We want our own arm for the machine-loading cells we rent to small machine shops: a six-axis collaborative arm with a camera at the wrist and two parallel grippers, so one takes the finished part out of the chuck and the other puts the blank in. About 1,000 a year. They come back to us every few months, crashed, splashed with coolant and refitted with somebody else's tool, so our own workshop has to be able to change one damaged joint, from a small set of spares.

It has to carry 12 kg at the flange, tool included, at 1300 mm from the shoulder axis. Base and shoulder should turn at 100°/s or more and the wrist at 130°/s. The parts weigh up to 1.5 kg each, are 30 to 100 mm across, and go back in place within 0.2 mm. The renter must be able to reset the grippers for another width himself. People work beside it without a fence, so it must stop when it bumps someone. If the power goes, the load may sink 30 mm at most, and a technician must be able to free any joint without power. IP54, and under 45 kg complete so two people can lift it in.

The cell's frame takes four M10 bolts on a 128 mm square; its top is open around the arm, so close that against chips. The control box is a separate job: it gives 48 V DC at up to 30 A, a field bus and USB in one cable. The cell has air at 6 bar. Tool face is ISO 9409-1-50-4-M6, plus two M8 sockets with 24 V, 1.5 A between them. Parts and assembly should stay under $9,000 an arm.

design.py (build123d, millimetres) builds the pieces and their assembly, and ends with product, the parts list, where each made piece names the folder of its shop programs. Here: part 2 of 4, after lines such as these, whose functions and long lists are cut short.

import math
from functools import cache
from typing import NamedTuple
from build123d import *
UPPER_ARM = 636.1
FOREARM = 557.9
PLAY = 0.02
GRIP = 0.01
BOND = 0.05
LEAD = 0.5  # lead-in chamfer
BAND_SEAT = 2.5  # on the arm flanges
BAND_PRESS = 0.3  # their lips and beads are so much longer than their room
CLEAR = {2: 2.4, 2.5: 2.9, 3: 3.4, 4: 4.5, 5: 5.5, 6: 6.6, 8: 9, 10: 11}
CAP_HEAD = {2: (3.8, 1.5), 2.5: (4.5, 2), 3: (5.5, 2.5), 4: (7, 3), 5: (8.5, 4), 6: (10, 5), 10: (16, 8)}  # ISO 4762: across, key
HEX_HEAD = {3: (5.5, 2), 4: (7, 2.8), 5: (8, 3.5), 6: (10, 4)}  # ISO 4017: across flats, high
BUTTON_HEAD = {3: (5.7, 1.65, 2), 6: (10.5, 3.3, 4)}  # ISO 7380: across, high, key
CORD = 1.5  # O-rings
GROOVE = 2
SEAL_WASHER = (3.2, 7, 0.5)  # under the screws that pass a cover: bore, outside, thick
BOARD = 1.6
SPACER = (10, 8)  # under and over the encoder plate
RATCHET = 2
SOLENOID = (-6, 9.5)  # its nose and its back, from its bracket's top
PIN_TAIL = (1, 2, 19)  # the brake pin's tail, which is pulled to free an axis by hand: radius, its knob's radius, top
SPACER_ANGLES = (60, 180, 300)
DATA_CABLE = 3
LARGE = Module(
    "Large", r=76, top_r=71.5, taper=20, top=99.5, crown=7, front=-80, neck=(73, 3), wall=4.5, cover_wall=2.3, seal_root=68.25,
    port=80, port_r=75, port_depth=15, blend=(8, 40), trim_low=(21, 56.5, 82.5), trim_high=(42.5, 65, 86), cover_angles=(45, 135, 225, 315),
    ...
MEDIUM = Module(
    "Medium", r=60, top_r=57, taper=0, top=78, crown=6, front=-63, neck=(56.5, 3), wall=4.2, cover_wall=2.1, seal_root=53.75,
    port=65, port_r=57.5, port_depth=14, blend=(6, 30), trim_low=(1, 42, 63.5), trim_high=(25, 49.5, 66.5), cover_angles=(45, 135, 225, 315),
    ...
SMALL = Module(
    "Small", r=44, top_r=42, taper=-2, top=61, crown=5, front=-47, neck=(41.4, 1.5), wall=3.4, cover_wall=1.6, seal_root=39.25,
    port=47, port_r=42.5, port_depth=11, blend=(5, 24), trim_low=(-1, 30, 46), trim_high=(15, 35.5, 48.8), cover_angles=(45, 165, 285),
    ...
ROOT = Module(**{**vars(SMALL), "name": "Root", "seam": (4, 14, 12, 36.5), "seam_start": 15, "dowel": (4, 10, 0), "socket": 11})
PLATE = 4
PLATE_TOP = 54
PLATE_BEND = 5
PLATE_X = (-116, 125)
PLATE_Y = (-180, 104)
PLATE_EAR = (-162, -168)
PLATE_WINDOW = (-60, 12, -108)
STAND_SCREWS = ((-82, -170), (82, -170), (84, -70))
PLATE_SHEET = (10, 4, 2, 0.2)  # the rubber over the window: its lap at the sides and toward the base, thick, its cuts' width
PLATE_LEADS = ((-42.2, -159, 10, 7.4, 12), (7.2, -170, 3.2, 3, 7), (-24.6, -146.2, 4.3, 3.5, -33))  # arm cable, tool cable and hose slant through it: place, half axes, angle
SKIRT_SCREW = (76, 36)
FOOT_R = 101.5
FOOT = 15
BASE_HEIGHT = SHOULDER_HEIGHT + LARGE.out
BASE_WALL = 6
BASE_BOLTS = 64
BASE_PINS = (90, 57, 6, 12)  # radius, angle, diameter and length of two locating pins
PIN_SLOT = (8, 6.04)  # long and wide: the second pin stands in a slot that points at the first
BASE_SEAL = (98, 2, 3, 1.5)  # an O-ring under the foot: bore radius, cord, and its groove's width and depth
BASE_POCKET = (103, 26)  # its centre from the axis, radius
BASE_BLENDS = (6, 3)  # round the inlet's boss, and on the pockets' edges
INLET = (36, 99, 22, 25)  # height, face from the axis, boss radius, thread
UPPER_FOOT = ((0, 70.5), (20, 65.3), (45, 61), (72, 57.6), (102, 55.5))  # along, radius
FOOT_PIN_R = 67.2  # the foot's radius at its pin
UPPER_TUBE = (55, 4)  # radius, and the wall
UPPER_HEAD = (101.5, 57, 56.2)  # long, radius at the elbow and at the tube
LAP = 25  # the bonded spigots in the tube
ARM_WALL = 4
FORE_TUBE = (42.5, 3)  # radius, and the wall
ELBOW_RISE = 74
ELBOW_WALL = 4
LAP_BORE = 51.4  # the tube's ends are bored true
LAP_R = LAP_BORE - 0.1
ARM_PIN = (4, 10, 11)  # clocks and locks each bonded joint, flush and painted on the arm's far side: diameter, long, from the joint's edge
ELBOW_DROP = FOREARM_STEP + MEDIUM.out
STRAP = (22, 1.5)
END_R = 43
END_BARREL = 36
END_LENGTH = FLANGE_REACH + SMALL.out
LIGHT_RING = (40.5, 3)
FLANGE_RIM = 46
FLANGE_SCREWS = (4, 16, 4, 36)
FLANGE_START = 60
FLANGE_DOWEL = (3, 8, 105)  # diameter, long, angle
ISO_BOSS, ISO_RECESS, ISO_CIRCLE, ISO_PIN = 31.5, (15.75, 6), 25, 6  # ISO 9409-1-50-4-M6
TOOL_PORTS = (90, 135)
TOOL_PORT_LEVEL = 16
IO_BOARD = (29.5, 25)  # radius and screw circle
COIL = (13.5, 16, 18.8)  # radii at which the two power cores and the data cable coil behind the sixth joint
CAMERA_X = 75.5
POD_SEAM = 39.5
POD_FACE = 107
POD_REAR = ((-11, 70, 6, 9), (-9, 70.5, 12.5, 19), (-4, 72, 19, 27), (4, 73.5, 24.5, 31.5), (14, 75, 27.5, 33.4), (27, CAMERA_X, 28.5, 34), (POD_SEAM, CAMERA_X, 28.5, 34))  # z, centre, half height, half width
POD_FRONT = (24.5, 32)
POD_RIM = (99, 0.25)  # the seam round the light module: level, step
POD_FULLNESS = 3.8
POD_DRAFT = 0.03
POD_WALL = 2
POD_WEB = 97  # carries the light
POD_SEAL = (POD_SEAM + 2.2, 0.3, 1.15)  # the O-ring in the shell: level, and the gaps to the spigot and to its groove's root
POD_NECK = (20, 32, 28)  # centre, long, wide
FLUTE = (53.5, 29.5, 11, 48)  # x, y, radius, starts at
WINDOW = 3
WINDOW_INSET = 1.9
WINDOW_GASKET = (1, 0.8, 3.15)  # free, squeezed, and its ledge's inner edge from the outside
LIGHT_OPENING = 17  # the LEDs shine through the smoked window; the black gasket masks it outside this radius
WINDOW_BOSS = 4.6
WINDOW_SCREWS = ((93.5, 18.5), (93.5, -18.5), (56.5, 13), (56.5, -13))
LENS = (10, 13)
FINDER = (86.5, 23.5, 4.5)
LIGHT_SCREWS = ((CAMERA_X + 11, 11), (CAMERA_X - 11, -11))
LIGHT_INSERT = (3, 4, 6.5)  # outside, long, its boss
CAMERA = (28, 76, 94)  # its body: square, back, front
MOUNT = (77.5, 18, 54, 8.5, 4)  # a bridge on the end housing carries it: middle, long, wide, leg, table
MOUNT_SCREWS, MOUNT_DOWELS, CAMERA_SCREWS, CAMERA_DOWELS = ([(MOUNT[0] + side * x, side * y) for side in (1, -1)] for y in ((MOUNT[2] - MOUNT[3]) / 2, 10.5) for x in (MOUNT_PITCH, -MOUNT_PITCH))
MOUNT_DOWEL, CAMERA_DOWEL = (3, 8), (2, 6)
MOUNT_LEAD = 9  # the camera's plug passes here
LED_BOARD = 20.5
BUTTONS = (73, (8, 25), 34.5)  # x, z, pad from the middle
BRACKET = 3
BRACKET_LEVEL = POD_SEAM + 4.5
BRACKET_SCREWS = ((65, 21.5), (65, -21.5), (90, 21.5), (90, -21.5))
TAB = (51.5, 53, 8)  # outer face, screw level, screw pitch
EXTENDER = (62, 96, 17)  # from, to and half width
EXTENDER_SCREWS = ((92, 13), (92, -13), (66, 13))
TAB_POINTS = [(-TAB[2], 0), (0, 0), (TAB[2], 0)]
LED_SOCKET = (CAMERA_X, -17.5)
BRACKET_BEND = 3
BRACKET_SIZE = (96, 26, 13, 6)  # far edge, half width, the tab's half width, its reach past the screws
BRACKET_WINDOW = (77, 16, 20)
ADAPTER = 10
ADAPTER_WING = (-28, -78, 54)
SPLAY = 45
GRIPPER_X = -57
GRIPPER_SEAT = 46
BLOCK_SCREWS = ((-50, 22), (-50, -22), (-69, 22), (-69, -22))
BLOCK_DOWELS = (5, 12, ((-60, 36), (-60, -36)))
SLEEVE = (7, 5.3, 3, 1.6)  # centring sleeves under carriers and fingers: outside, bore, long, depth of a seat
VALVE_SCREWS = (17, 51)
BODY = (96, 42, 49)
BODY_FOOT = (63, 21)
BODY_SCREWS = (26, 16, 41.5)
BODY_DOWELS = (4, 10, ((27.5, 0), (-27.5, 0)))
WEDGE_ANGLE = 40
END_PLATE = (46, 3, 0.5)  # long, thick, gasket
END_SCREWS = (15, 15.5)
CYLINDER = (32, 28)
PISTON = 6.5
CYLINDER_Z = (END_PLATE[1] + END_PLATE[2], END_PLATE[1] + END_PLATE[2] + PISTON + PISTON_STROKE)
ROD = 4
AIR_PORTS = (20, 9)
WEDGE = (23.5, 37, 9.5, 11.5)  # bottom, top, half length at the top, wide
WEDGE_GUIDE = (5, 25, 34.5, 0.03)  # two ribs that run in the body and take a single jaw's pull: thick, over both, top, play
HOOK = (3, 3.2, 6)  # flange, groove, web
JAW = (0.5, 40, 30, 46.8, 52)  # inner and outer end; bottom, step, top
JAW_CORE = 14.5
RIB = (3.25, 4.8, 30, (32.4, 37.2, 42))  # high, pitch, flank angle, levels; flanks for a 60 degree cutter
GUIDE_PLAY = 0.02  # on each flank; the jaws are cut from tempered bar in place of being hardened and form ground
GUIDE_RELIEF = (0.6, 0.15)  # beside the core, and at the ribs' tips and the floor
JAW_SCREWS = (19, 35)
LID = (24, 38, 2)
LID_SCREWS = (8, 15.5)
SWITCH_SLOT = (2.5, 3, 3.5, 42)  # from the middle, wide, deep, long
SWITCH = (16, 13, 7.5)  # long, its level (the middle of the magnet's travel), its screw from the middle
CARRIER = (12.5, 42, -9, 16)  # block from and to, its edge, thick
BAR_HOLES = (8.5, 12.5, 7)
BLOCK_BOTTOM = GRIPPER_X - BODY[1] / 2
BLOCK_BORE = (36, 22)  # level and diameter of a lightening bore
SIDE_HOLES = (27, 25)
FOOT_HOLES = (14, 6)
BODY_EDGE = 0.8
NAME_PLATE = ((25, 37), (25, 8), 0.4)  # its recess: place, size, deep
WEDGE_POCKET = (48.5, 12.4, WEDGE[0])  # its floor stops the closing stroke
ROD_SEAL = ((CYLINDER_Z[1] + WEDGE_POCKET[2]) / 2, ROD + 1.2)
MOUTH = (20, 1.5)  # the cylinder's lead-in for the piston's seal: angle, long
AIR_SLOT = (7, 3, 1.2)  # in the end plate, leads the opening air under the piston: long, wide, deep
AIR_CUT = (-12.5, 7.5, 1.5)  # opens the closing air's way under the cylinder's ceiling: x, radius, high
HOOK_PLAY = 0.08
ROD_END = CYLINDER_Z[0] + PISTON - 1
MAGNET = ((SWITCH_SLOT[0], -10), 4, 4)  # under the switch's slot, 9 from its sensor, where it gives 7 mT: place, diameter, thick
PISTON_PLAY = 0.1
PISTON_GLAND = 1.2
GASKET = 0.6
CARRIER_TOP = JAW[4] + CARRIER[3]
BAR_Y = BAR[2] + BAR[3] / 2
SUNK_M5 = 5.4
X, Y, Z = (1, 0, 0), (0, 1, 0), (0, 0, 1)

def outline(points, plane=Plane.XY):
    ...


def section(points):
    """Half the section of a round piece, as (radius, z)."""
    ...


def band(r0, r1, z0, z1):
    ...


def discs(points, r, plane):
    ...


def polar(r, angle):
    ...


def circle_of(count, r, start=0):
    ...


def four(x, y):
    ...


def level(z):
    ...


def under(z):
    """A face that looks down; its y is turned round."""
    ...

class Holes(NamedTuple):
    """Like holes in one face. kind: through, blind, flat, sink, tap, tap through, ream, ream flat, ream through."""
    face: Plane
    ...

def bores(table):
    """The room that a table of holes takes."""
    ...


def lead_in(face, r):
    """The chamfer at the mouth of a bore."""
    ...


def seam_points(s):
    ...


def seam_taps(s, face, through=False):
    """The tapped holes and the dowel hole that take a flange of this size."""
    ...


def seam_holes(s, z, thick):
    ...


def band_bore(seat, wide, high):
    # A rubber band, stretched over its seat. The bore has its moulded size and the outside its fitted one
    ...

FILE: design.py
def make_solenoid(brake):
    (nose, back), guide, tail, r = SOLENOID, brake.pin / 2 + 0.03, PIN_TAIL[0] + 0.1, brake.across / 2
    with BuildPart() as coil:
        revolve(section([(guide, nose), (r, nose, LEAD), (r, back), (tail, back), (tail, back - 2), (guide, back - 2)]), Axis.Z)
        with BuildSketch():
            SlotOverall(2 * (brake.ears + brake.screw), brake.ear[0], rotation=90)
            Circle(r - 1, mode=Mode.SUBTRACT)
        extrude(amount=brake.ear[1])
        add(bores([Holes(level(brake.ear[1]), [(0, brake.ears), (0, -brake.ears)], CLEAR[brake.screw], brake.ear[1])]), mode=Mode.SUBTRACT)
    return coil.part


def make_brake_pin(brake):
    (tail, knob, top), tip, shoulder = PIN_TAIL, RATCHET + 1 - SPACER[0], SOLENOID[1] - 2
    with BuildPart() as pin:
        revolve(section([(0, tip), (brake.pin / 2, tip, 0.3), (brake.pin / 2, shoulder), (tail, shoulder), (tail, top - 2), (knob, top - 2), (knob, top, LEAD), (0, top)]), Axis.Z)
    return pin.part


def make_coupler(r, long):
    with BuildPart() as coupler:
        revolve(section([(DATA_CABLE / 2, -long / 2), (r, -long / 2, 1), (r, long / 2, 1), (DATA_CABLE / 2, long / 2)]), Axis.Z)
    return coupler.part


def spacer_thread(high):
    return min(6, high - 1.2)


def make_spacer(high):
    with BuildPart() as spacer:
        with BuildSketch():
            RegularPolygon(2.75, 6, major_radius=False)
        extrude(amount=high)
        revolve(band(0, 1.5, -6, 0), Axis.Z)
        revolve(band(0, 1.5, high - spacer_thread(high), high), Axis.Z, mode=Mode.SUBTRACT)
    return spacer.part


def make_o_ring(bore_r, cord=CORD):
    with BuildPart() as ring:
        Torus(bore_r + cord / 2, cord / 2)
    return ring.part


def shank(d, length):
    return [(0, -length), (d / 2, -length, 0.1 * d), (d / 2, 0)]


def key_socket(across, top):
    with BuildSketch(level(top)) as sketch:
        RegularPolygon(across / 2, 6, major_radius=False)
    return sketch.sketch


def make_cap_screw(d, length):
    with BuildPart() as screw:
        revolve(section([*shank(d, length), (CAP_HEAD[d][0] / 2, 0), (CAP_HEAD[d][0] / 2, d, 0.1 * d), (0, d)]), Axis.Z)
        extrude(key_socket(CAP_HEAD[d][1], d), -0.55 * d, mode=Mode.SUBTRACT)
    return screw.part


def make_hex_screw(d, length):
    with BuildPart() as screw:
        revolve(section([*shank(d, length), (0, 0)]), Axis.Z)
        extrude(key_socket(HEX_HEAD[d][0], 0), HEX_HEAD[d][1])
    return screw.part


def make_button_screw(d, length):
    across, high, key = BUTTON_HEAD[d]
    with BuildPart() as screw:
        revolve(section([*shank(d, length), (across / 2, 0), (across / 2, 0.2 * high), (0.38 * across, 0.7 * high), (0.62 * key, high), (0, high)]), Axis.Z)
        extrude(key_socket(key, high), -0.65 * high, mode=Mode.SUBTRACT)
    return screw.part


def make_sunk_screw(d, length):
    with BuildPart() as screw:
        revolve(section([*shank(d, length)[:2], (d / 2, -0.62 * d), (1.12 * d, 0), (0, 0)]), Axis.Z)
        extrude(key_socket(0.64 * d, 0), -0.4 * d, mode=Mode.SUBTRACT)
    return screw.part


def make_dowel(d, length):
    with BuildPart() as pin:
        revolve(section([(0, 0), (d / 2, 0, 0.1 * d), (d / 2, length, 0.1 * d), (0, length)]), Axis.Z)
    return pin.part


# ---- Mounting plate and base
def plate_outline(left):
    """The plate's flat face; left: where it ends on the side of the turned-down edge."""
    (x0, x1), (y0, y1), (w0, w1, wy) = PLATE_X, PLATE_Y, PLATE_WINDOW
    inner = x0 + PLATE + PLATE_BEND
    return [(left, y1), (left, -y1), (inner + 3, -y1), (inner + 3, -y1 - PLATE), (x0, -y1 - PLATE), PLATE_EAR, (PLATE_EAR[0], y0), (w0, y0), (w0, wy), (w1, wy), (w1, y0), (x1, y0), (x1, y1)]


def plate_holes():
    top, skirt = level(PLATE_TOP), Plane((PLATE_X[0], 0, 0), (0, -1, 0), (-1, 0, 0))
    return [Holes(top, four(BASE_BOLTS, BASE_BOLTS), CLEAR[10], PLATE), Holes(top, STAND_SCREWS, CLEAR[6], PLATE), Holes(top, circle_of(2, *BASE_PINS[:2]), BASE_PINS[2], PLATE, "ream through"),
            Holes(skirt, [(-SKIRT_SCREW[0], SKIRT_SCREW[1])], CLEAR[6], PLATE)]


def make_mounting_plate():
    x, r = PLATE_X[0], PLATE + PLATE_BEND
    with BuildPart() as plate:
        extrude(outline(plate_outline(x + r), level(PLATE_TOP - PLATE)), PLATE)
        with BuildSketch(Plane.XZ):
            with Locations((x + r, PLATE_TOP - r)):
                Circle(r)
                Circle(PLATE_BEND, mode=Mode.SUBTRACT)
                Rectangle(r, r, align=(Align.MAX, Align.MIN), mode=Mode.INTERSECT)
            with Locations((x, 0)):
                Rectangle(PLATE, PLATE_TOP - r, align=Align.MIN)
        extrude(amount=PLATE_Y[1], both=True)
        add(bores(plate_holes()), mode=Mode.SUBTRACT)
    return plate.part


def make_notch_sheet():
    """Closes the plate's window round the leads. The two cables slip in through cuts from its edge; the hose is pushed through."""
    (w0, w1, wy), (side, lap, thick, cut), edge = PLATE_WINDOW, PLATE_SHEET, PLATE_Y[0]
    with BuildPart() as sheet:
        with BuildSketch():
            add(outline([(w0 - side, edge), (w1 + side, edge), (w1 + side, wy + lap), (w0 - side, wy + lap)]))
            for x, y, long, wide, angle in PLATE_LEADS:
                with Locations((x, y)):
                    Ellipse(long, wide, rotation=angle, mode=Mode.SUBTRACT)
            for x, y, *_ in PLATE_LEADS[:2]:
                with Locations((x, y)):
                    Rectangle(cut, y - edge + 1, align=(Align.CENTER, Align.MAX), mode=Mode.SUBTRACT)
        extrude(amount=thick)
    return sheet.part


def arch(x, r):
    """The inlet's boss, seen along its axis."""
    with BuildSketch(Plane.YZ.offset(x)) as sketch:
        with BuildLine():
            Polyline((-r, INLET[0]), (-r - 2, -2), (r + 2, -2), (r, INLET[0]))
            RadiusArc((r, INLET[0]), (-r, INLET[0]), -r - 0.03)
        make_face()
    return sketch.sketch


def base_body(inset, bottom=0, top=BASE_HEIGHT):
    """The base's outer form, drawn in by inset: foot, cone, inlet boss and four bolt pockets."""
    slope = (FOOT_R - LARGE.ring_r) / (BASE_HEIGHT - FOOT)
    with BuildPart() as body:
        revolve(section([(0, bottom), (FOOT_R - inset + 0.035 * (FOOT - bottom), bottom), (FOOT_R - inset, FOOT), (FOOT_R - inset - slope * (top - FOOT), top), (0, top)]), Axis.Z)
        with BuildPart(mode=Mode.PRIVATE) as boss:
            extrude(arch(-INLET[1] - 2, INLET[2] - inset), 40, dir=(1, 0, 0))
            revolve(section([(0, bottom), (FOOT_R - inset - 0.5, bottom), (FOOT_R - inset - 3, top), (0, top)]), Axis.Z, mode=Mode.INTERSECT)
        add(boss.part)
        if not inset:
            fillet(body.edges().filter_by(GeomType.BSPLINE).sort_by(Axis.X)[-1], BASE_BLENDS[0])
        with Locations(*[(x, y, bottom if inset else FOOT) for x, y in circle_of(4, BASE_POCKET[0], 45)]):
            Cone(BASE_POCKET[1] + inset - 2 * bool(inset), BASE_POCKET[1] + inset + 1.5, 56, align=(Align.CENTER, Align.CENTER, Align.MIN), mode=Mode.SUBTRACT)
        if not inset:
            fillet([edge for edge in body.edges(Select.LAST).filter_by(GeomType.BSPLINE) if abs(edge.center().Y) > 2 * INLET[2]], BASE_BLENDS[1])
    return body.part


def inlet_face():
    return Plane((1.5 - INLET[1], 0, INLET[0]), (0, 1, 0), (-1, 0, 0))


def base_holes():
    return [*seam_taps(LARGE, level(BASE_HEIGHT), through=True), Holes(level(FOOT), four(BASE_BOLTS, BASE_BOLTS), CLEAR[10], FOOT),
            Holes(inlet_face().offset(4), [(0, 0)], 34, 4, "flat"), Holes(inlet_face(), [(0, 0)], INLET[3], 9, "tap through", 1.5)]


def base_pin_holes():
    r, angle, d, long = BASE_PINS
    return [Holes(under(0), [polar(r, -angle)], d + 0.02, long - PLATE + 1, "ream")]


def base_pin_slot():
    r, angle = BASE_PINS[:2]
    with BuildSketch() as sketch:
        with Locations(polar(r, angle + 180)):
            SlotOverall(*PIN_SLOT, rotation=angle)
    return sketch.sketch


def make_base():
    bore, cord, wide, deep = BASE_SEAL
    with BuildPart() as base:
        add(base_body(0))
        revolve(band(bore + (cord - wide) / 2, bore + (cord + wide) / 2, 0, deep), Axis.Z, mode=Mode.SUBTRACT)
        add(base_body(BASE_WALL + 0.5, -1, BASE_HEIGHT - LARGE.port_depth), mode=Mode.SUBTRACT)
        revolve(band(0, LARGE.pilot, FOOT, BASE_HEIGHT), Axis.Z, mode=Mode.SUBTRACT)
        add(lead_in(level(BASE_HEIGHT), LARGE.pilot), mode=Mode.SUBTRACT)
        add(bores(base_holes() + base_pin_holes()), mode=Mode.SUBTRACT)
        extrude(base_pin_slot(), base_pin_holes()[0].depth, mode=Mode.SUBTRACT)
    return base.part


def make_inlet():
    with BuildPart() as plug:
        revolve(section([(0, -12), (INLET[3] / 2, -12), (INLET[3] / 2, 0), (16.5, 0), (16.5, 16, 1), (14, 16), (14, 20), (15, 20), (15, 30, 1.5), (10, 30), (8.5, 52), (0, 52)]), Axis.Z)
    return plug.part


# ---- Arms
def arm_flange_profile(s):
    """z runs out of the port: ring, groove for the screw heads, the band's seat, and the spigot that the arm is bonded on."""
    (ring, ring_r), (sleeve, long), bore, neck = s.arm_ring, s.sleeve, s.pilot - 4, s.seam[3] - s.socket / 2 - 0.2
    butt = ring + s.arm_gap
    return [(bore, -s.spigot, LEAD), (s.pilot - s.play, -s.spigot, LEAD), (s.pilot - s.play, 0), (s.port_r, 0), (ring_r, ring), (neck, ring), (neck, butt - BAND_SEAT), (s.arm_band[0], butt - BAND_SEAT),
            (s.arm_band[0], butt), (sleeve - BOND, butt), (sleeve - BOND, butt + long, 1), (bore, butt + long, LEAD)]


def pin_face(r, angle, z):
    return Plane((*polar(r, angle), z), Z, (*polar(1, angle), 0))


def pin_hole(r, wall, angle, z, outer=False):
    """For an arm pin, which is tight in the inner piece."""
    return Holes(pin_face(r, angle, z), [(0, 0)], ARM_PIN[0] + 0.02 * outer, wall, "ream through")


def arm_flange_pin(s):
    return pin_hole(s.sleeve[0], s.sleeve[0] - s.pilot + 4.5, s.pin_angle, s.arm_ring[0] + s.arm_gap + ARM_PIN[2])


def arm_flange_holes(s):
    return seam_holes(s, s.arm_ring[0], s.arm_ring[0])


def make_arm_flange(s):
    with BuildPart() as flange:
        revolve(section(arm_flange_profile(s)), Axis.Z)
        extrude(discs(seam_points(s), s.socket / 2, level(s.arm_ring[0] + 1)), 50, mode=Mode.SUBTRACT)  # ways for the socket
        add(bores([arm_flange_holes(s)[0], arm_flange_dowel(s), arm_flange_pin(s)]), mode=Mode.SUBTRACT)
    return flange.part


def arm_flange_dowel(s):
    depth, kind = (s.arm_ring[0], "ream through") if s is ROOT else (s.dowel[1] / 2 + 0.3, "ream")
    return Holes(under(0), [polar(s.seam[3], -s.dowel[2])], s.dowel[0] + 0.02, depth, kind)


def arm_band_profile(s):
    """A bead at each end is squeezed between the flange's ring and the arm's end, outside the socket's ways."""
    (seat, r0, r1), low, high = s.arm_band, s.arm_ring[0], s.arm_ring[0] + s.arm_gap
    bead = lambda z, way: [(seat + x, z + way * BAND_PRESS * up) for x, up in ((0.1, 0), (0.3, 1), (0.8, 1), (1, 0))]
    return [(seat - 0.1, low), *bead(low, -1), (r0, low), (r1 + 0.1, high), *bead(high, 1)[::-1], *band_bore(seat, BAND_SEAT, high)]


def make_arm_band(s):
    with BuildPart() as ring:
        revolve(section(arm_band_profile(s)), Axis.Z)
    return ring.part


def butt(s, port=None):
    """How far from a joint's axis the arm begins."""
    return (port or s.port) + s.arm_ring[0] + s.arm_gap


UPPER_TUBE_LENGTH = UPPER_ARM - butt(LARGE) - UPPER_FOOT[-1][0] - UPPER_HEAD[0] - butt(MEDIUM)
FORE_TUBE_LENGTH = FOREARM - butt(SMALL, ELBOW_RISE) - butt(SMALL)


def foot_section(stock=0):
    (sleeve, long), end, bore = LARGE.sleeve, UPPER_FOOT[-1][0], LAP_R - ARM_WALL
    rim = [(UPPER_FOOT[-1][1], end), (LAP_R + stock, end + stock), (LAP_R + stock, end + LAP - 1), (LAP_R + stock - 1, end + LAP + stock), (bore, end + LAP + stock), (bore, end + 4), (UPPER_FOOT[-1][1] - ARM_WALL - 0.5, end - 8)]
    seat = [(sleeve - 3, long + 14), (sleeve - 1.5, long + 1), *([(sleeve - 1.5, -stock)] if stock else [(sleeve, long + 1), (sleeve, LEAD), (sleeve + LEAD, 0)])]
    with BuildSketch(Plane.XZ) as sketch:
        with BuildLine():
            Spline(*[(r, z) for z, r in UPPER_FOOT])
            Polyline(*rim, (UPPER_FOOT[-2][1] - ARM_WALL - 0.5, UPPER_FOOT[-2][0]), *seat, *([(UPPER_FOOT[0][1], -stock)] if stock else []), (UPPER_FOOT[0][1], 0))
        make_face()
    return sketch.sketch


def foot_holes():
    return [pin_hole(FOOT_PIN_R + 1, 9, LARGE.pin_angle, ARM_PIN[2], True), pin_hole(LAP_R, ARM_WALL + 0.5, LARGE.pin_angle, UPPER_FOOT[-1][0] + ARM_PIN[2])]


def make_upper_arm_foot():
    with BuildPart() as foot:
        revolve(foot_section(), Axis.Z)
        add(bores(foot_holes()), mode=Mode.SUBTRACT)
    return foot.part


def upper_arm_head_profile():
    (long, r0, r1), sleeve, bore = UPPER_HEAD, MEDIUM.sleeve[0], LAP_R - 3
    return [(sleeve, 0, LEAD), (r0, 0), (r1, long, LEAD), (LAP_R, long), (LAP_R, long + LAP, 1), (bore, long + LAP, LEAD), (bore, long - 5), (sleeve, long - 14)]


def head_holes():
    return [pin_hole(UPPER_HEAD[1], 4.5, -LARGE.pin_angle, ARM_PIN[2], True), pin_hole(LAP_R, 3.5, -LARGE.pin_angle, UPPER_HEAD[0] + ARM_PIN[2])]


def make_upper_arm_head():
    with BuildPart() as head:
        revolve(section(upper_arm_head_profile()), Axis.Z)
        add(bores(head_holes()), mode=Mode.SUBTRACT)
    return head.part


class ArmTube(NamedTuple):
    """A tube whose ends are bored for the bonded spigots and reamed for their pins."""
    r: float
    wall: float
    long: float
    seat: float
    deep: float
    angle: float

    @property
    def profile(self):
        r, wall, long, seat, deep, _ = self
        return [(seat, 0, 0.3), (r, 0), (r, long), (seat, long, 0.3), (seat, long - deep), (r - wall, long - deep - 1), (r - wall, deep + 1), (seat, deep)]

    @property
    def holes(self):
        return [pin_hole(self.r, self.wall, self.angle, z, True) for z in (ARM_PIN[2], self.long - ARM_PIN[2])]


UPPER_ARM_TUBE = ArmTube(*UPPER_TUBE, UPPER_TUBE_LENGTH, LAP_BORE, LAP + 1, LARGE.pin_angle)
FOREARM_TUBE = ArmTube(*FORE_TUBE, FORE_TUBE_LENGTH, SMALL.sleeve[0], SMALL.sleeve[1] + 1, SMALL.pin_angle)


def make_arm_tube(sizes):
    with BuildPart() as tube:
        revolve(section(sizes.profile), Axis.Z)
        add(bores(sizes.holes), mode=Mode.SUBTRACT)
    return tube.part


def elbow_port():
    return Plane((-ELBOW_RISE, 0, -ELBOW_DROP), (0, 1, 0), (-1, 0, 0))


def elbow_body(insets):
    """Round sections that swing from the elbow joint's flange to the forearm's, each drawn in by its inset."""
    r0, r1, rings = MEDIUM.ring_r, SMALL.port_r + 0.5, []
    for k, inset in enumerate(insets):
        cos, sin = polar(1, 90 * k / (len(insets) - 1))
        inner = Vector(-ELBOW_RISE + (ELBOW_RISE - r0) * cos, 0, -(ELBOW_DROP - r1) * sin)
        outer = Vector(-ELBOW_RISE + (ELBOW_RISE + r0) * cos, 0, -(ELBOW_DROP + r1) * sin) + Vector(cos, 0, -sin) * 7 * (2 * sin * cos) ** 2
        across = (outer - inner).normalized()
        rings.append(Wire.make_circle((outer - inner).length / 2 - inset, Plane((inner + outer) / 2, across, across.cross(Vector(0, 1, 0)))))
    return Solid.make_loft(rings)


def elbow_room(stock=0):
    with BuildPart() as room:
        add(elbow_body([ELBOW_WALL] * 7))
        split(bisect_by=under(-MEDIUM.port_depth), keep=Keep.TOP)
        split(bisect_by=elbow_port().offset(-SMALL.port_depth), keep=Keep.BOTTOM)
        extrude(discs([(0, 0)], MEDIUM.pilot - stock, level(2)), -MEDIUM.port_depth - 3)
        extrude(discs([(0, 0)], SMALL.pilot - stock, elbow_port().offset(2)), -SMALL.port_depth - 3)
    return room.part


def elbow_holes():
    taps, pin = seam_taps(ROOT, elbow_port())
    return [*seam_taps(MEDIUM, Plane.XY, through=True), taps._replace(depth=ROOT.seam[1] - ROOT.arm_ring[0] + 1), pin]


def make_elbow():
    with BuildPart() as elbow:
        add(elbow_body([0] * 7))
        add(elbow_room(), mode=Mode.SUBTRACT)
        add([lead_in(Plane.XY, MEDIUM.pilot), lead_in(elbow_port(), SMALL.pilot)], mode=Mode.SUBTRACT)
        add(bores(elbow_holes()), mode=Mode.SUBTRACT)
    return elbow.part


def make_strap(r, angle, bulge):
    """A hook-and-loop strap round an arm, and over the hose and cable that lie at that angle."""
    wide, thick = STRAP
    with BuildPart() as strap:
        for more, mode in ((thick, Mode.ADD), (0, Mode.SUBTRACT)):
            reach = r + 6.3 - bulge
            turn = math.degrees(math.acos((r - bulge) / reach))
            big, small = ([Vector(x + u, y + v) for u, v in (polar(size + more, angle + a) for a in (turn, mid, -turn))] for (x, y), size, mid in (((0, 0), r, 180), (polar(reach, angle), bulge, 0)))
            with BuildSketch(level(-wide / 2)):
                with BuildLine():
                    ThreePointArc(*big)
                    ThreePointArc(*small)
                    Line(big[0], small[0])
                    Line(big[2], small[2])
                make_face()
            extrude(amount=wide, mode=mode)
    return strap.part


# ---- End module and camera
def pod_ring(z, x, high, wide):
    points = circle_of(28, 1)
    radii = [(abs(u) ** POD_FULLNESS + abs(v) ** POD_FULLNESS) ** (-1 / POD_FULLNESS) for u, v in points]
    return Wire([Edge.make_spline([(x + high * u * r * (1 - POD_DRAFT * abs(v * r)), wide * v * r, z) for (u, v), r in zip(points, radii)], periodic=True, parameters=list(range(29)))])


def pod_front(z, inset=0):
    share = (z - POD_SEAM) / (POD_FACE - POD_SEAM)
    return pod_ring(z, CAMERA_X, *(a + (b - a) * share - inset for a, b in zip(POD_REAR[-1][2:], POD_FRONT)))


def pod_inside(gap, z):
    """The shell's inside at its O-ring, drawn in evenly."""
    edge, count = pod_front(POD_SEAL[0], POD_WALL).edge(), 40
    points = [edge @ (k / count) + Vector(Z).cross(edge % (k / count)) * gap + Vector(0, 0, z - POD_SEAL[0]) for k in range(count)]
    return Wire([Edge.make_spline(points, periodic=True)])


def neck_outline(x, inset):
    with BuildSketch(Plane((x, 0, POD_NECK[0]), (0, 0, 1), (1, 0, 0))) as sketch:
        Ellipse(POD_NECK[1] / 2 - 0.5 - inset, POD_NECK[2] / 2 - inset)
    return sketch.sketch


@cache
def end_outside():
    x, (z0, z1), pad = BUTTONS
    with BuildPart() as body:
        revolve(band(0, END_R, 0, END_BARREL), Axis.Z)
        add(Solid.make_loft([pod_ring(*row) for row in POD_REAR]))
        add(Solid.make_loft([pod_ring(*POD_REAR[0]), pod_ring(POD_REAR[0][0] - 0.8, POD_REAR[0][1], 1, 1.5)], ruled=True))
        extrude(neck_outline(END_R - 8, 0), 22)
        for side in (1, -1):
            with BuildSketch(Plane((x, side * pad, (z0 + z1) / 2), (0, 0, 1), (0, -side, 0))):
                SlotCenterToCenter(z1 - z0, 17)
            extrude(amount=10, taper=-10)
    return body.part


@cache
def end_room(stock=0):
    wall, pilot = 3.5, SMALL.pilot - stock
    with BuildPart() as room:
        revolve(section([(0, -2), (pilot, -2), (pilot, SMALL.port_depth), (END_R - 5, SMALL.port_depth), (END_R - 5, END_BARREL - 13), (pilot, END_BARREL - 10 + stock / 2), (pilot, END_BARREL + 2), (0, END_BARREL + 2)]), Axis.Z)
        add(Solid.make_loft([pod_ring(z, x, high - wall, wide - wall) for z, x, high, wide in ((-6, 71, 14, 21), (-2, 72, 19.5, 27), *POD_REAR[3:-1], (POD_SEAM - 4, *POD_REAR[-1][1:]))]))
        extrude(neck_outline(END_R - 14, 6), 28)
        with BuildSketch(level(POD_SEAM - 6)):
            with Locations((CAMERA_X, 0)):
                RectangleRounded(40, 34, 6)
        extrude(amount=12)
    return room.part


def tool_port_face(angle):
    return Plane((*polar(END_R - 0.6, angle), TOOL_PORT_LEVEL), (0, 0, 1), (*polar(1, angle), 0))


def button_face(side):
    return Plane((BUTTONS[0], side * (BUTTONS[2] - 0.5), 0), (0, 0, 1), (0, side, 0))


def end_seat():
    return Plane((0, 0, 0), (-1, 0, 0), (0, 0, -1))


def end_housing_holes():
    d, long, count, r = FLANGE_SCREWS
    buttons = [(z, 0) for z in BUTTONS[1]]
    return [*seam_taps(SMALL, end_seat(), through=True), Holes(level(END_BARREL), circle_of(count, r, FLANGE_START), d, 14, "tap through"),
            Holes(level(END_BARREL), [polar(r, FLANGE_DOWEL[2])], FLANGE_DOWEL[0], FLANGE_DOWEL[1] / 2, "ream"),
            Holes(level(BRACKET_LEVEL), [*BRACKET_SCREWS, *MOUNT_SCREWS], 3, BRACKET_LEVEL - POD_SEAM + 4, "tap through"), Holes(level(BRACKET_LEVEL), MOUNT_DOWELS, MOUNT_DOWEL[0], MOUNT_DOWEL[1] / 2, "ream"),
            *[h for a in TOOL_PORTS for h in (Holes(tool_port_face(a).offset(1), [(0, 0)], 12, 1, "flat"), Holes(tool_port_face(a), [(0, 0)], 8, 7, "tap through", 1))],
            *[h for side in (1, -1) for h in (Holes(button_face(side).offset(1), buttons, 15, 1, "flat"), Holes(button_face(side), buttons, 12, 10, "tap through", 1))]]


def make_end_housing():
    z, play, root = POD_SEAL
    with BuildPart() as housing:
        add(end_outside())
        for gap, z0, z1 in ((play, POD_SEAM, z - GROOVE / 2), (root, z - GROOVE / 2, z + GROOVE / 2), (play, z + GROOVE / 2, BRACKET_LEVEL)):  # the camera shell's spigot
            extrude(Face(pod_inside(gap, z0)), z1 - z0, dir=(0, 0, 1))
        add(end_room(), mode=Mode.SUBTRACT)
        add([lead_in(face, SMALL.pilot) for face in (end_seat(), level(END_BARREL))], mode=Mode.SUBTRACT)
        add(bores(end_housing_holes()), mode=Mode.SUBTRACT)
    return housing.part


def make_shell_seal():
    path = pod_inside(POD_SEAL[2] - CORD / 2, POD_SEAL[0])
    with BuildPart() as seal:
        sweep(discs([(0, 0)], CORD / 2, Plane(path @ 0, z_dir=path % 0)), path)
    return seal.part

def tool_flange_profile():
    ring, rear = END_BARREL + LIGHT_RING[1], END_BARREL - 2
    return [(0, rear), (SMALL.pilot - PLAY, rear, LEAD), (SMALL.pilot - PLAY, END_BARREL), (LIGHT_RING[0] - 0.1, END_BARREL), (LIGHT_RING[0] - 0.1, ring), (END_R, ring), (END_R, FLANGE_RIM, 2.5),
            (ISO_BOSS - GRIP, FLANGE_RIM), (ISO_BOSS - GRIP, END_LENGTH, 1), (ISO_RECESS[0], END_LENGTH, LEAD), (ISO_RECESS[0], END_LENGTH - ISO_RECESS[1]), (0, END_LENGTH - ISO_RECESS[1])]


def tool_flange_holes():
    d, _, count, r = FLANGE_SCREWS
    rim, face, points = level(FLANGE_RIM), level(END_LENGTH), circle_of(count, r, FLANGE_START)
    return [Holes(rim, points, CLEAR[d], FLANGE_RIM - END_BARREL), Holes(rim, points, 7.5, d + 0.2, "flat"), Holes(face, circle_of(4, ISO_CIRCLE, 45), 6, 11, "tap"),
            Holes(face, [(ISO_CIRCLE, 0), (0, ISO_CIRCLE)], ISO_PIN, 7, "ream"), Holes(under(END_BARREL - 2), [polar(IO_BOARD[1], a + 30) for a in SPACER_ANGLES], 3, 7, "tap"),
            Holes(under(END_BARREL), [polar(r, -FLANGE_DOWEL[2])], FLANGE_DOWEL[0] + 0.02, FLANGE_DOWEL[1] / 2 + 0.3, "ream")]


def make_tool_flange():
    with BuildPart() as flange:
        revolve(section(tool_flange_profile()), Axis.Z)
        add(bores(tool_flange_holes()), mode=Mode.SUBTRACT)
        with Locations((-END_R + 2, 0, END_BARREL)):  # the light ring's lead runs here
            Box(28, 3, 4, mode=Mode.SUBTRACT)
    return flange.part


# The tool's IO board, behind the tool flange
def make_io_board():
    with BuildPart() as board:
        extrude(discs([(0, 0)], IO_BOARD[0], Plane.XY), BOARD)
        extrude(discs([polar(IO_BOARD[1], a + 30) for a in SPACER_ANGLES], 1.6, Plane.XY), BOARD, mode=Mode.SUBTRACT)
    return board.part


def make_coil_clamp():
    """Grips the coiled cables before their plugs. x runs outward from the axis, z from its spacer toward the wrist"""
    inner, outer, foot = COIL[0] - SMALL.core / 2, COIL[2] + DATA_CABLE / 2, SMALL.plug - SPACER[0] - DATA_CABLE / 2
    with BuildPart() as clamp:
        with BuildSketch(Plane.XZ):
            Polygon((inner - 1.2, 0), (IO_BOARD[1] + 3.5, 0), (IO_BOARD[1] + 3.5, foot), (outer + 1.2, foot), (outer + 1.2, foot + DATA_CABLE + 1.2), (inner - 1.2, foot + DATA_CABLE + 1.2), align=None)
            Polygon((inner, foot), (outer, foot), (outer, foot + DATA_CABLE), (inner, foot + DATA_CABLE), align=None, mode=Mode.SUBTRACT)
        extrude(amount=3, both=True)
        add(bores([Holes(level(foot), [(IO_BOARD[1], 0)], CLEAR[3], foot)]), mode=Mode.SUBTRACT)
    return clamp.part


def flutes(more, start):
    """The two hollows along the shell's lower corners."""
    x, y, r, _ = FLUTE
    with BuildPart() as hollows:
        for side in (1, -1):
            with Locations((x, side * y, start)):
                Cone(r + more - 3, r + more + 0.15, POD_FACE + 3 - start, align=(Align.CENTER, Align.CENTER, Align.MIN))
    return hollows.part


def window_outline(inset, z):
    with BuildSketch(level(z)) as sketch:
        add(Face(pod_ring(0, CAMERA_X, POD_FRONT[0] - inset, POD_FRONT[1] - inset)))
        with Locations((FLUTE[0], FLUTE[1]), (FLUTE[0], -FLUTE[1])):
            Circle(FLUTE[2] + inset, mode=Mode.SUBTRACT)
    return sketch.sketch


def shell_outside():
    with BuildPart() as body:
        for z0, z1, inset in ((POD_SEAM, POD_RIM[0], 0), (POD_RIM[0], POD_FACE, POD_RIM[1])):
            add(Solid.make_loft([pod_front(z0, inset), pod_front(z1, inset)], ruled=True))
        add(flutes(0, FLUTE[3]), mode=Mode.SUBTRACT)
    return body.part


def shell_room():
    with BuildPart() as room:
        add(Solid.make_loft([pod_front(POD_SEAM - 1, POD_WALL - 2 * LEAD), pod_front(POD_SEAM + 1, POD_WALL), pod_front(POD_WEB, POD_WALL)], ruled=True))  # with a lead-in for the O-ring
        add(flutes(POD_WALL, FLUTE[3] - POD_WALL), mode=Mode.SUBTRACT)
        pad = [(TAB[0] - 10, BRACKET_LEVEL + 2), (TAB[0] - 0.2, BRACKET_LEVEL + 2), (TAB[0] + 0.4, POD_WEB + 1), (TAB[0] - 10, POD_WEB + 1)]
        extrude(outline(pad, Plane.XZ), 13, both=True, mode=Mode.SUBTRACT)  # the bracket's tab bears here
        extrude(discs(LIGHT_SCREWS, LIGHT_INSERT[2] / 2, level(POD_WEB + POD_WALL - LIGHT_INSERT[1])), LIGHT_INSERT[1], taper=-2, mode=Mode.SUBTRACT)
    return room.part


def window_bosses(z):
    """Each runs out into the wall."""
    with BuildSketch(level(z)) as sketch:
        for x, y in WINDOW_SCREWS:
            with Locations(Pos(x, y) * Rot(0, 0, math.copysign(45, y) if x > CAMERA_X else 180) * Pos(3, 0)):
                SlotCenterToCenter(6, 2 * WINDOW_BOSS)
    return sketch.sketch


def shell_recess():
    """The light module's place, with a ledge for its gasket and four bosses for its screws."""
    floor, ledge = POD_WEB + POD_WALL, POD_FACE - WINDOW - WINDOW_GASKET[1]
    with BuildPart() as recess:
        for z0, z1, inset in ((floor, ledge, WINDOW_GASKET[2]), (ledge, POD_FACE + 1, WINDOW_INSET - 0.4)):
            with BuildPart(mode=Mode.PRIVATE) as room:
                add(Solid.make_loft([pod_ring(z, CAMERA_X, POD_FRONT[0] - more, POD_FRONT[1] - more) for z, more in ((z0, inset + 0.1), (z1, inset))], ruled=True))
                with Locations(*[(FLUTE[0], y, z0) for y in (FLUTE[1], -FLUTE[1])]):
                    Cone(FLUTE[2] + inset + 0.1, FLUTE[2] + inset, z1 - z0, align=(Align.CENTER, Align.CENTER, Align.MIN), mode=Mode.SUBTRACT)
            add(room.part)
        extrude(window_bosses(ledge), floor - ledge - 0.5, taper=-2, mode=Mode.SUBTRACT)
    return recess.part


def tab_face():
    return Plane((TAB[0] - 3, 0, TAB[1]), (0, 1, 0), (-1, 0, 0))


def shell_holes():
    web = level(POD_WEB + POD_WALL)
    return [Holes(web, [(CAMERA_X, 0)], 2 * LENS[0] + 1, POD_WALL), Holes(web, LIGHT_SCREWS, *LIGHT_INSERT[:2]), Holes(level(POD_FACE - WINDOW), WINDOW_SCREWS, 3.5, 5, "flat"),
            Holes(web, [(LED_SOCKET[0], LED_SOCKET[1] - 1)], 11, POD_WALL)]


def shell_side_holes():
    return [Holes(tab_face().offset(3), TAB_POINTS, SEAL_WASHER[1] + 0.2, 3, "flat"), Holes(tab_face(), TAB_POINTS, CLEAR[3], 4)]


def moulded_shell():
    with BuildPart() as shell:
        add(shell_outside())
        add([shell_room(), shell_recess(), *bores(shell_holes())], mode=Mode.SUBTRACT)
    return shell.part


def make_camera_shell():
    with BuildPart() as shell:
        add(moulded_shell())
        add(bores(shell_side_holes()), mode=Mode.SUBTRACT)
    return shell.part


def make_camera_window():
    with BuildPart() as window:
        extrude(window_outline(WINDOW_INSET, 0), WINDOW)
        add(bores(window_holes()), mode=Mode.SUBTRACT)
    return window.part


def make_window_gasket():
    with BuildPart() as gasket:
        with BuildSketch():
            add(window_outline(WINDOW_INSET, 0))
            for centre, r in (((CAMERA_X, 0), LIGHT_OPENING), (FINDER[:2], FINDER[2] - 1)):
                with Locations(centre):
                    Circle(r, mode=Mode.SUBTRACT)
            with Locations(*WINDOW_SCREWS):
                Circle(1.9, mode=Mode.SUBTRACT)
        extrude(amount=WINDOW_GASKET[0])
    return gasket.part


def window_holes():
    top = level(WINDOW)
    return [Holes(top, [(CAMERA_X, 0)], 2 * LENS[1] - 2, WINDOW), Holes(top, [FINDER[:2]], 2 * FINDER[2] - 2, WINDOW), Holes(top, WINDOW_SCREWS, CLEAR[2.5], WINDOW)]


def lens_bezel_profile():
    return [(LENS[0] + 1.15, -WINDOW), (LENS[1] - 1.1, -WINDOW), (LENS[1] - 1.1, 0), (LENS[1], 0), (LENS[1], 1, 0.3), (LENS[0] + 0.2, 1, 0.3), (LENS[0] + 0.2, -1), (LENS[0] + 1.15, -1)]


def make_lens_bezel():
    with BuildPart() as bezel:
        revolve(section(lens_bezel_profile()), Axis.Z)
    return bezel.part


def make_led_board():
    lamp = (FINDER[0] - CAMERA_X, FINDER[1])
    with BuildPart() as board:
        with BuildSketch() as sketch:
            Circle(LED_BOARD)
            SlotCenterPoint((lamp[0] / 2, lamp[1] / 2), lamp, 6)  # a tongue for the lamp under the light guide
            fillet([v for v in sketch.vertices() if abs(math.hypot(v.X, v.Y) - LED_BOARD) < 0.01 and v.Y > 1], 1)
            Circle(LENS[0] + 0.5, mode=Mode.SUBTRACT)
        extrude(amount=BOARD)
        extrude(discs([(x - CAMERA_X, y) for x, y in LIGHT_SCREWS], 1.1, Plane.XY), BOARD, mode=Mode.SUBTRACT)
        extrude(discs([(x - CAMERA_X, y) for x, y in WINDOW_SCREWS[2:]], 5.3, Plane.XY), BOARD, mode=Mode.SUBTRACT)
    return board.part


def camera_holes():
    back, turned = under(CAMERA[1]), lambda points: [(x, -y) for x, y in points]
    return [Holes(back, turned(CAMERA_SCREWS), 2, 6, "tap through"), Holes(back, turned(CAMERA_DOWELS), CAMERA_DOWEL[0] + 0.02, CAMERA_DOWEL[1] / 2 + 0.3, "flat")]


def make_camera():
    square, back, front = CAMERA
    with BuildPart() as camera:
        with Locations((CAMERA_X, 0, front)):
            Box(square, square, front - back, align=(Align.CENTER, Align.CENTER, Align.MAX))
            Cylinder(LENS[0], POD_FACE - front, align=(Align.CENTER, Align.CENTER, Align.MIN))
        add(bores(camera_holes()), mode=Mode.SUBTRACT)
    return camera.part


def camera_mount_holes():
    top, table = level(CAMERA[1]), MOUNT[4]
    return [Holes(under(BRACKET_LEVEL), [(x, -y) for x, y in MOUNT_DOWELS], MOUNT_DOWEL[0] + 0.02, MOUNT_DOWEL[1] / 2 + 0.3, "ream"), Holes(top, MOUNT_SCREWS, CLEAR[3], CAMERA[1] - BRACKET_LEVEL),
            Holes(top, CAMERA_SCREWS, CLEAR[2], table), Holes(top, CAMERA_DOWELS, CAMERA_DOWEL[0], table, "ream through"), Holes(top, [(MOUNT[0], 0)], MOUNT_LEAD, table)]


def make_camera_mount():
    """Dowelled to the casting and to the camera, so that the shell comes off without loss of calibration"""
    x, long, wide, leg, table = MOUNT
    with BuildPart() as mount:
        with Locations((x, 0, BRACKET_LEVEL)):
            Box(long, wide, CAMERA[1] - BRACKET_LEVEL, align=(Align.CENTER, Align.CENTER, Align.MIN))
            Box(long, wide - 2 * leg, CAMERA[1] - BRACKET_LEVEL - table, align=(Align.CENTER, Align.CENTER, Align.MIN), mode=Mode.SUBTRACT)
        add(bores(camera_mount_holes()), mode=Mode.SUBTRACT)
    return mount.part


def make_finder():
    with BuildPart() as finder:
        revolve(section([(0, -WINDOW - 2), (FINDER[2] - 1.1, -WINDOW - 2), (FINDER[2] - 1.1, 0), (FINDER[2], 0), (FINDER[2], 0.6), (FINDER[2] - 1.2, 0.6), (FINDER[2] - 1.2, -2), (0, -2)]), Axis.Z)
    return finder.part


# The bracket that carries the extender board and the camera shell
def bracket_outline(start):
    far, wide, tab, _ = BRACKET_SIZE
    root = TAB[0] + BRACKET + BRACKET_BEND + 2
    x0, x1, waist = MOUNT[0] - MOUNT[1] / 2 - 0.5, MOUNT[0] + MOUNT[1] / 2 + 0.5, MOUNT[2] / 2 - MOUNT[3] - 0.5  # notches for the camera mount's legs
    half = [(start, tab), (root, tab), (root, wide, 6), (x0, wide), (x0, waist), (x1, waist), (x1, wide), (far, wide, 4)]
    return [(x, -y, *rest) for x, y, *rest in half] + half[::-1]


def bracket_holes():
    top = level(BRACKET_LEVEL + BRACKET)
    return [Holes(top, BRACKET_SCREWS, CLEAR[3], BRACKET), Holes(top, EXTENDER_SCREWS, 3, BRACKET, "tap through"), Holes(tab_face().offset(-3), TAB_POINTS, 3, BRACKET, "tap through")]


def make_extender_bracket():
    r, (x, long, wide) = BRACKET + BRACKET_BEND, BRACKET_WINDOW
    with BuildPart() as bracket:
        extrude(outline(bracket_outline(TAB[0] + r), level(BRACKET_LEVEL)), BRACKET)
        with BuildSketch(Plane.XZ):
            with Locations((TAB[0] + r, BRACKET_LEVEL + r)):
                Circle(r)
                Circle(BRACKET_BEND, mode=Mode.SUBTRACT)
                Rectangle(r, r, align=Align.MAX, mode=Mode.INTERSECT)
            with Locations((TAB[0], BRACKET_LEVEL + r)):
                Rectangle(BRACKET, TAB[1] + BRACKET_SIZE[3] - BRACKET_LEVEL - r, align=Align.MIN)
        extrude(amount=BRACKET_SIZE[2], both=True)
        with BuildSketch(level(BRACKET_LEVEL)):
            with Locations((x, 0)):
                RectangleRounded(long, wide, 3)
        extrude(amount=BRACKET, mode=Mode.SUBTRACT)
        add(bores(bracket_holes()), mode=Mode.SUBTRACT)
    return bracket.part


def make_extender_board():
    x0, x1, wide = EXTENDER
    with BuildPart() as board:
        extrude(outline([(x0, -wide), (x1, -wide), (x1, wide), (x0, wide)]), BOARD)
        extrude(discs(EXTENDER_SCREWS, 1.6, Plane.XY), BOARD, mode=Mode.SUBTRACT)
    return board.part


def make_button():
    with BuildPart() as button:
        revolve(section([(0, -13), (6, -13), (6, 0), (7.2, 0), (7.2, 1.8, 0.8), (4.8, 1.8), (4.8, 0.8), (4.2, 0.8), (4.2, 2, 0.4), (0, 2)]), Axis.Z)
    return button.part


def make_tool_socket():
    with BuildPart() as socket:
        revolve(section([(0, -8), (4, -8), (4, 0), (0, 0)]), Axis.Z)
        extrude(key_socket(10, 0), 2)
        revolve(section([(0, 2), (4.8, 2), (4.8, 6, 0.8), (0, 6)]), Axis.Z)
    return socket.part


# ---- Tool
def adapter_holes():
    top, points = level(ADAPTER), circle_of(4, ISO_CIRCLE, 45)
    return [Holes(top, points, CLEAR[6], ADAPTER), Holes(top, points, 11, 6.2, "flat"), Holes(top, [(ISO_CIRCLE, 0)], ISO_PIN - 1, ADAPTER), Holes(top, BLOCK_SCREWS, CLEAR[6], ADAPTER),
            Holes(top, BLOCK_DOWELS[2], BLOCK_DOWELS[0] + 0.02, BLOCK_DOWELS[1] / 2 + 0.3, "ream"),
            Holes(under(0), [(ISO_CIRCLE, 0)], ISO_PIN + 0.02, 6.5, "ream")]  # the step keeps the flange's pin in


def make_adapter():
    start, end, wide = ADAPTER_WING
    with BuildPart() as adapter:
        with BuildSketch() as sketch:
            Circle(ISO_BOSS)
            Polygon((0, ISO_BOSS), (start, ISO_BOSS), (start, wide), (end, wide), (end, -wide), (start, -wide), (start, -ISO_BOSS), (0, -ISO_BOSS), align=None)
            fillet([v for v in sketch.vertices() if abs(v.X - start) < 0.01 and abs(v.Y) < wide - 1], 10)
            fillet([v for v in sketch.vertices() if abs(v.Y) > wide - 1], 3)
        extrude(amount=ADAPTER)
        revolve(band(0, ISO_RECESS[0] - PLAY, -3, 0), Axis.Z)  # pilot for the tool flange's recess
        add(bores(adapter_holes()), mode=Mode.SUBTRACT)
    return adapter.part


def gripper_seat(side):
    y, z = polar(1, 90 - side * SPLAY)
    return Plane((GRIPPER_X, GRIPPER_SEAT * y, ADAPTER + GRIPPER_SEAT * z), (0, z, -y), (0, y, z))


def valve_face():
    return Plane((BLOCK_BOTTOM, 0, 0), (0, 0, 1), (-1, 0, 0))


def block_outline():
    ends = [gripper_seat(1).from_local_coords((x, 0)) for x in (BODY_FOOT[0] / 2, -BODY_FOOT[0] / 2 - 1)]
    half = [(ends[0].Y, ADAPTER), *[(p.Y, p.Z) for p in ends]]
    return half + [(-y, z) for y, z in half[::-1]]


def block_holes():
    return [*[Holes(gripper_seat(side), four(*BODY_SCREWS[:2]), 4, 10, "tap") for side in (1, -1)], Holes(under(ADAPTER), BLOCK_SCREWS, 6, 12, "tap"),
            *[Holes(face, points, d, long / 2, "ream flat") for face, (d, long, points) in ((gripper_seat(1), BODY_DOWELS), (gripper_seat(-1), BODY_DOWELS), (under(ADAPTER), BLOCK_DOWELS))],
            Holes(valve_face(), [(z, 0) for z in VALVE_SCREWS], 4, 11, "tap"), Holes(valve_face(), [(BLOCK_BORE[0] - 2, 0)], BLOCK_BORE[1], BODY[1] - 8, "blind")]


def make_centre_block():
    with BuildPart() as block:
        extrude(outline(block_outline(), Plane.YZ.offset(BLOCK_BOTTOM)), BODY[1])
        add(bores(block_holes()), mode=Mode.SUBTRACT)
    return block.part


def jaw_section(play=0, top=JAW[4]):
    """The three-rib guide, as (y, z)."""
    high, pitch, flank, levels = RIB
    slope, core, (land, tip) = math.tan(math.radians(flank)), JAW_CORE / 2, GUIDE_RELIEF if play else (0, 0)
    half = lambda y: pitch / 2 - y * slope + play / math.cos(math.radians(flank))
    side = [(core + land, JAW[2] - tip)] if play else []
    for z in levels:
        side += [(core + y, z + way * half(y)) for y, way in ((land, -1), (high + tip, -1), (high + tip, 1), (land, 1))]
    side = [p for k, p in enumerate(side) if not k or math.dist(p, side[k - 1]) > 1e-6] + [(core + land, top)]
    return side + [(-y, z) for y, z in side[::-1]]


def broad_face(side):
    return Plane((0, side * BODY[1] / 2, 0), (-side, 0, 0), (0, side, 0))


def name_plate(plane):
    with BuildSketch(plane) as sketch:
        with Locations(NAME_PLATE[0]):
            SlotOverall(*NAME_PLATE[1])
    return sketch.sketch


def gripper_body_holes():
    top, floor, points, (x, z) = level(BODY[2]), under(CYLINDER_Z[0]), four(*BODY_SCREWS[:2]), AIR_PORTS
    ports, sides = [(x, z), (-x, z)], [(SIDE_HOLES[0], SIDE_HOLES[1]), (-SIDE_HOLES[0], SIDE_HOLES[1])]
    return [Holes(top, points, CLEAR[4], BODY[2]), Holes(top, points, 7.5, BODY[2] - BODY_SCREWS[2], "flat"), Holes(level(BODY[2] - LID[2]), four(*LID_SCREWS), 2, 4, "tap"),
            Holes(floor, four(*END_SCREWS), 3, 6, "tap"), Holes(floor, [(x, 0)], 2.5, z - CYLINDER_Z[0], "blind"), Holes(floor, [(-x, 0)], 2.5, CYLINDER_Z[1] - CYLINDER_Z[0], "blind"),
            Holes(under(CYLINDER_Z[1]), [(0, 0)], 2 * ROD, WEDGE_POCKET[2] - CYLINDER_Z[1], "ream through"), Holes(under(0), BODY_DOWELS[2], BODY_DOWELS[0] + 0.02, BODY_DOWELS[1] / 2 + 0.3, "ream"),
            Holes(broad_face(-1), [(SWITCH[2], SWITCH[1])], 2, 4, "tap"), Holes(broad_face(-1), [(side * FOOT_HOLES[0], FOOT_HOLES[1]) for side in (1, -1)], 2.5, 2, "blind"),
            *[h for side in (1, -1) for h in (Holes(broad_face(side), ports, 5, 6, "tap"), Holes(broad_face(side), ports, 4.2, BODY[1] / 2 + 1, "blind"), Holes(broad_face(side), sides, 6.5, 2, "flat"))]]


def make_gripper_body():
    (long, wide, high), (foot, shoulder), (slot_x, slot_wide, slot_deep, slot_long) = BODY, BODY_FOOT, SWITCH_SLOT
    with BuildPart() as body:
        half = [(foot / 2, 0), (foot / 2, shoulder), (long / 2, shoulder), (long / 2, high)]
        extrude(outline(half + [(-x, z) for x, z in half[::-1]], Plane.XZ), wide / 2, both=True)
        chamfer(body.edges().filter_by(Axis.X).group_by(Axis.Z)[-1] + body.edges().filter_by(Axis.Z).group_by(Axis.Z)[-1], BODY_EDGE)
        extrude(name_plate(broad_face(-1)), -NAME_PLATE[2], mode=Mode.SUBTRACT)
        extrude(outline(jaw_section(GUIDE_PLAY), Plane.YZ), long, both=True, mode=Mode.SUBTRACT)
        Box(END_PLATE[0] + 0.4, wide, 2 * CYLINDER_Z[0], mode=Mode.SUBTRACT)
        with BuildSketch():
            SlotOverall(*CYLINDER)
        extrude(amount=CYLINDER_Z[1], mode=Mode.SUBTRACT)
        extrude(oval(-MOUTH[1] * math.tan(math.radians(MOUTH[0])), CYLINDER_Z[0]), MOUTH[1], taper=MOUTH[0], mode=Mode.SUBTRACT)
        extrude(discs([(AIR_CUT[0], 0)], AIR_CUT[1], level(CYLINDER_Z[1])), -AIR_CUT[2], mode=Mode.SUBTRACT)
        revolve(band(0, ROD_SEAL[1], ROD_SEAL[0] - GROOVE / 2, ROD_SEAL[0] + GROOVE / 2), Axis.Z, mode=Mode.SUBTRACT)
        for (x, y, z), corner in ((WEDGE_POCKET, 3.2), ((LID[0] + 0.4, LID[1] + 0.4, high - LID[2]), 3.2)):
            with BuildSketch(level(z)):
                RectangleRounded(x, y, corner)
            extrude(amount=10, mode=Mode.SUBTRACT)
        with BuildSketch(level(WEDGE_POCKET[2])):
            SlotCenterToCenter(WEDGE_GUIDE[1] + 0.4, WEDGE_GUIDE[0] + 2 * WEDGE_GUIDE[3], rotation=90)
        extrude(amount=high, mode=Mode.SUBTRACT)
        for side in (1, -1):
            with BuildSketch(broad_face(side)):
                with Locations((slot_x, 0), (-slot_x, 0)):
                    SlotOverall(2 * slot_long, slot_wide, rotation=90)
            extrude(amount=-slot_deep, mode=Mode.SUBTRACT)
        add(bores(gripper_body_holes()), mode=Mode.SUBTRACT)
    return body.part


# Wedge hook, piston and seals
def slant():
    """The wedge's sloping face on the +x side: z stands square on it, x runs down the slope."""
    cos, sin = polar(1, WEDGE_ANGLE)
    return Plane((WEDGE[2], 0, WEDGE[1]), (sin, 0, -cos), (cos, 0, sin))


def sleeve_seats(face, points):
    """A slip fit on both sides: the screw passes through the sleeve and keeps it."""
    return Holes(face, points, SLEEVE[0] + 0.02, SLEEVE[3], "ream")


def jaw_holes():
    top, points = level(JAW[4]), [(x, 0) for x in JAW_SCREWS]
    return [Holes(top, points, 5, 11, "tap"), sleeve_seats(top, points)]


def make_base_jaw():
    inner, outer, _, step, top = JAW
    flange, groove, web = HOOK
    with BuildPart() as jaw:
        extrude(outline(jaw_section(), Plane.YZ.offset(inner)), outer - inner)
        with Locations((0, 0, step)):
            Box(2 * CARRIER[0], BODY[1], top, align=(Align.CENTER, Align.CENTER, Align.MIN), mode=Mode.SUBTRACT)
        split(bisect_by=slant().offset(-flange - groove + HOOK_PLAY), keep=Keep.TOP)
        with Locations(slant().offset(HOOK_PLAY)):  # the slanted T-slot for the wedge hook
            Box(80, WEDGE[3] + 0.3, flange + 2 * HOOK_PLAY, align=(Align.CENTER, Align.CENTER, Align.MAX), mode=Mode.SUBTRACT)
            Box(80, web + 0.3, 20, align=(Align.CENTER, Align.CENTER, Align.MAX), mode=Mode.SUBTRACT)
        add(bores(jaw_holes()), mode=Mode.SUBTRACT)
    return jaw.part


def wedge_holes():
    return [Holes(under(ROD_END), [(0, 0)], 4, 8, "tap")]


def make_wedge_hook():
    (bottom, top, half, wide), (flange, groove, web) = WEDGE, HOOK
    foot = half + (top - bottom) * math.tan(math.radians(WEDGE_ANGLE))
    with BuildPart() as wedge:
        extrude(outline([(-foot, bottom, 0.8), (foot, bottom, 0.8), (half, top), (-half, top)], Plane.XZ), wide / 2, both=True)
        for turn in (0, 180):
            with Locations(*[Rot(0, 0, turn) * slant().location * Pos(0, side * (web + wide) / 2, -flange - groove / 2) for side in (1, -1)]):
                Box(60, wide, groove, mode=Mode.SUBTRACT)
        with Locations((0, 0, bottom)):
            Box(*WEDGE_GUIDE[:2], WEDGE_GUIDE[2] - bottom, align=(Align.CENTER, Align.CENTER, Align.MIN))
        revolve(section([(0, ROD_END), (ROD - 2 * PLAY, ROD_END, 0.3), (ROD - 2 * PLAY, bottom), (0, bottom)]), Axis.Z)
        add(bores(wedge_holes()), mode=Mode.SUBTRACT)
    return wedge.part


def piston_holes():
    top, bottom = level(CYLINDER_Z[0] + PISTON), under(CYLINDER_Z[0])
    return [Holes(top, [(0, 0)], 2 * ROD, 1, "flat"), Holes(top, [MAGNET[0]], MAGNET[1] + 0.1, MAGNET[2], "flat"), Holes(bottom, [(0, 0)], CLEAR[4], PISTON), Holes(bottom, [(0, 0)], 9.2, 0, "sink")]


def oval(inset, z):
    with BuildSketch(level(z)) as sketch:
        SlotOverall(CYLINDER[0] - 2 * inset, CYLINDER[1] - 2 * inset)
    return sketch.sketch


def make_piston():
    land = (PISTON - GROOVE) / 2
    with BuildPart() as piston:
        extrude(oval(PISTON_GLAND, CYLINDER_Z[0]), PISTON)
        for z in (CYLINDER_Z[0], CYLINDER_Z[0] + PISTON - land):
            extrude(oval(PISTON_PLAY, z), land)
        add(bores(piston_holes()), mode=Mode.SUBTRACT)
    return piston.part


def make_piston_seal():
    path = oval(PISTON_GLAND - CORD / 2, CYLINDER_Z[0] + PISTON / 2).wire()
    with BuildPart() as seal:
        sweep(discs([(0, 0)], CORD / 2, Plane(path @ 0, z_dir=path % 0)), path)
    return seal.part


def end_plate_holes():
    return [Holes(under(0), four(*END_SCREWS), CLEAR[3], END_PLATE[1]), Holes(under(0), four(*END_SCREWS), 6.9, 0, "sink")]


def air_slot(z):
    with BuildSketch(level(z)) as sketch:
        with Locations((AIR_PORTS[0] - AIR_SLOT[0] / 2, 0)):
            SlotCenterToCenter(*AIR_SLOT[:2])
    return sketch.sketch


def make_end_plate():
    with BuildPart() as plate:
        Box(END_PLATE[0], BODY[1], END_PLATE[1], align=(Align.CENTER, Align.CENTER, Align.MIN))
        extrude(air_slot(END_PLATE[1]), -AIR_SLOT[2], mode=Mode.SUBTRACT)
        add(bores(end_plate_holes()), mode=Mode.SUBTRACT)
    return plate.part


def make_gasket():
    with BuildPart() as gasket:
        Box(END_PLATE[0], BODY[1], GASKET, align=(Align.CENTER, Align.CENTER, Align.MIN))
        extrude(discs(four(*END_SCREWS), CLEAR[3] / 2, Plane.XY), GASKET, mode=Mode.SUBTRACT)
        extrude(air_slot(0), GASKET, mode=Mode.SUBTRACT)
        extrude(oval(-0.7, 0), GASKET, mode=Mode.SUBTRACT)  # lets the air under the piston when the jaws are shut
    return gasket.part


def lid_holes():
    return [Holes(level(LID[2]), four(*LID_SCREWS), CLEAR[2], LID[2]), Holes(level(LID[2]), four(*LID_SCREWS), 4.6, 0, "sink")]


def make_guide_lid():
    with BuildPart() as lid:
        with BuildSketch():
            RectangleRounded(LID[0], LID[1], 3.2)
        extrude(amount=LID[2])
        add(bores(lid_holes()), mode=Mode.SUBTRACT)
    return lid.part


def carrier_holes(hand):
    top, screws = level(CARRIER_TOP), [(hand * x, 0) for x in JAW_SCREWS]
    row = [(hand * (BAR_HOLES[0] + k * BAR_HOLES[1]), BAR_Y) for k in range(BAR_HOLES[2])]
    return [Holes(top, screws, CLEAR[5], CARRIER[3]), Holes(top, screws, 9.5, SUNK_M5, "flat"), sleeve_seats(top, row),
            sleeve_seats(under(JAW[4]), screws), Holes(top, row, 5, CARRIER[3], "tap through")]
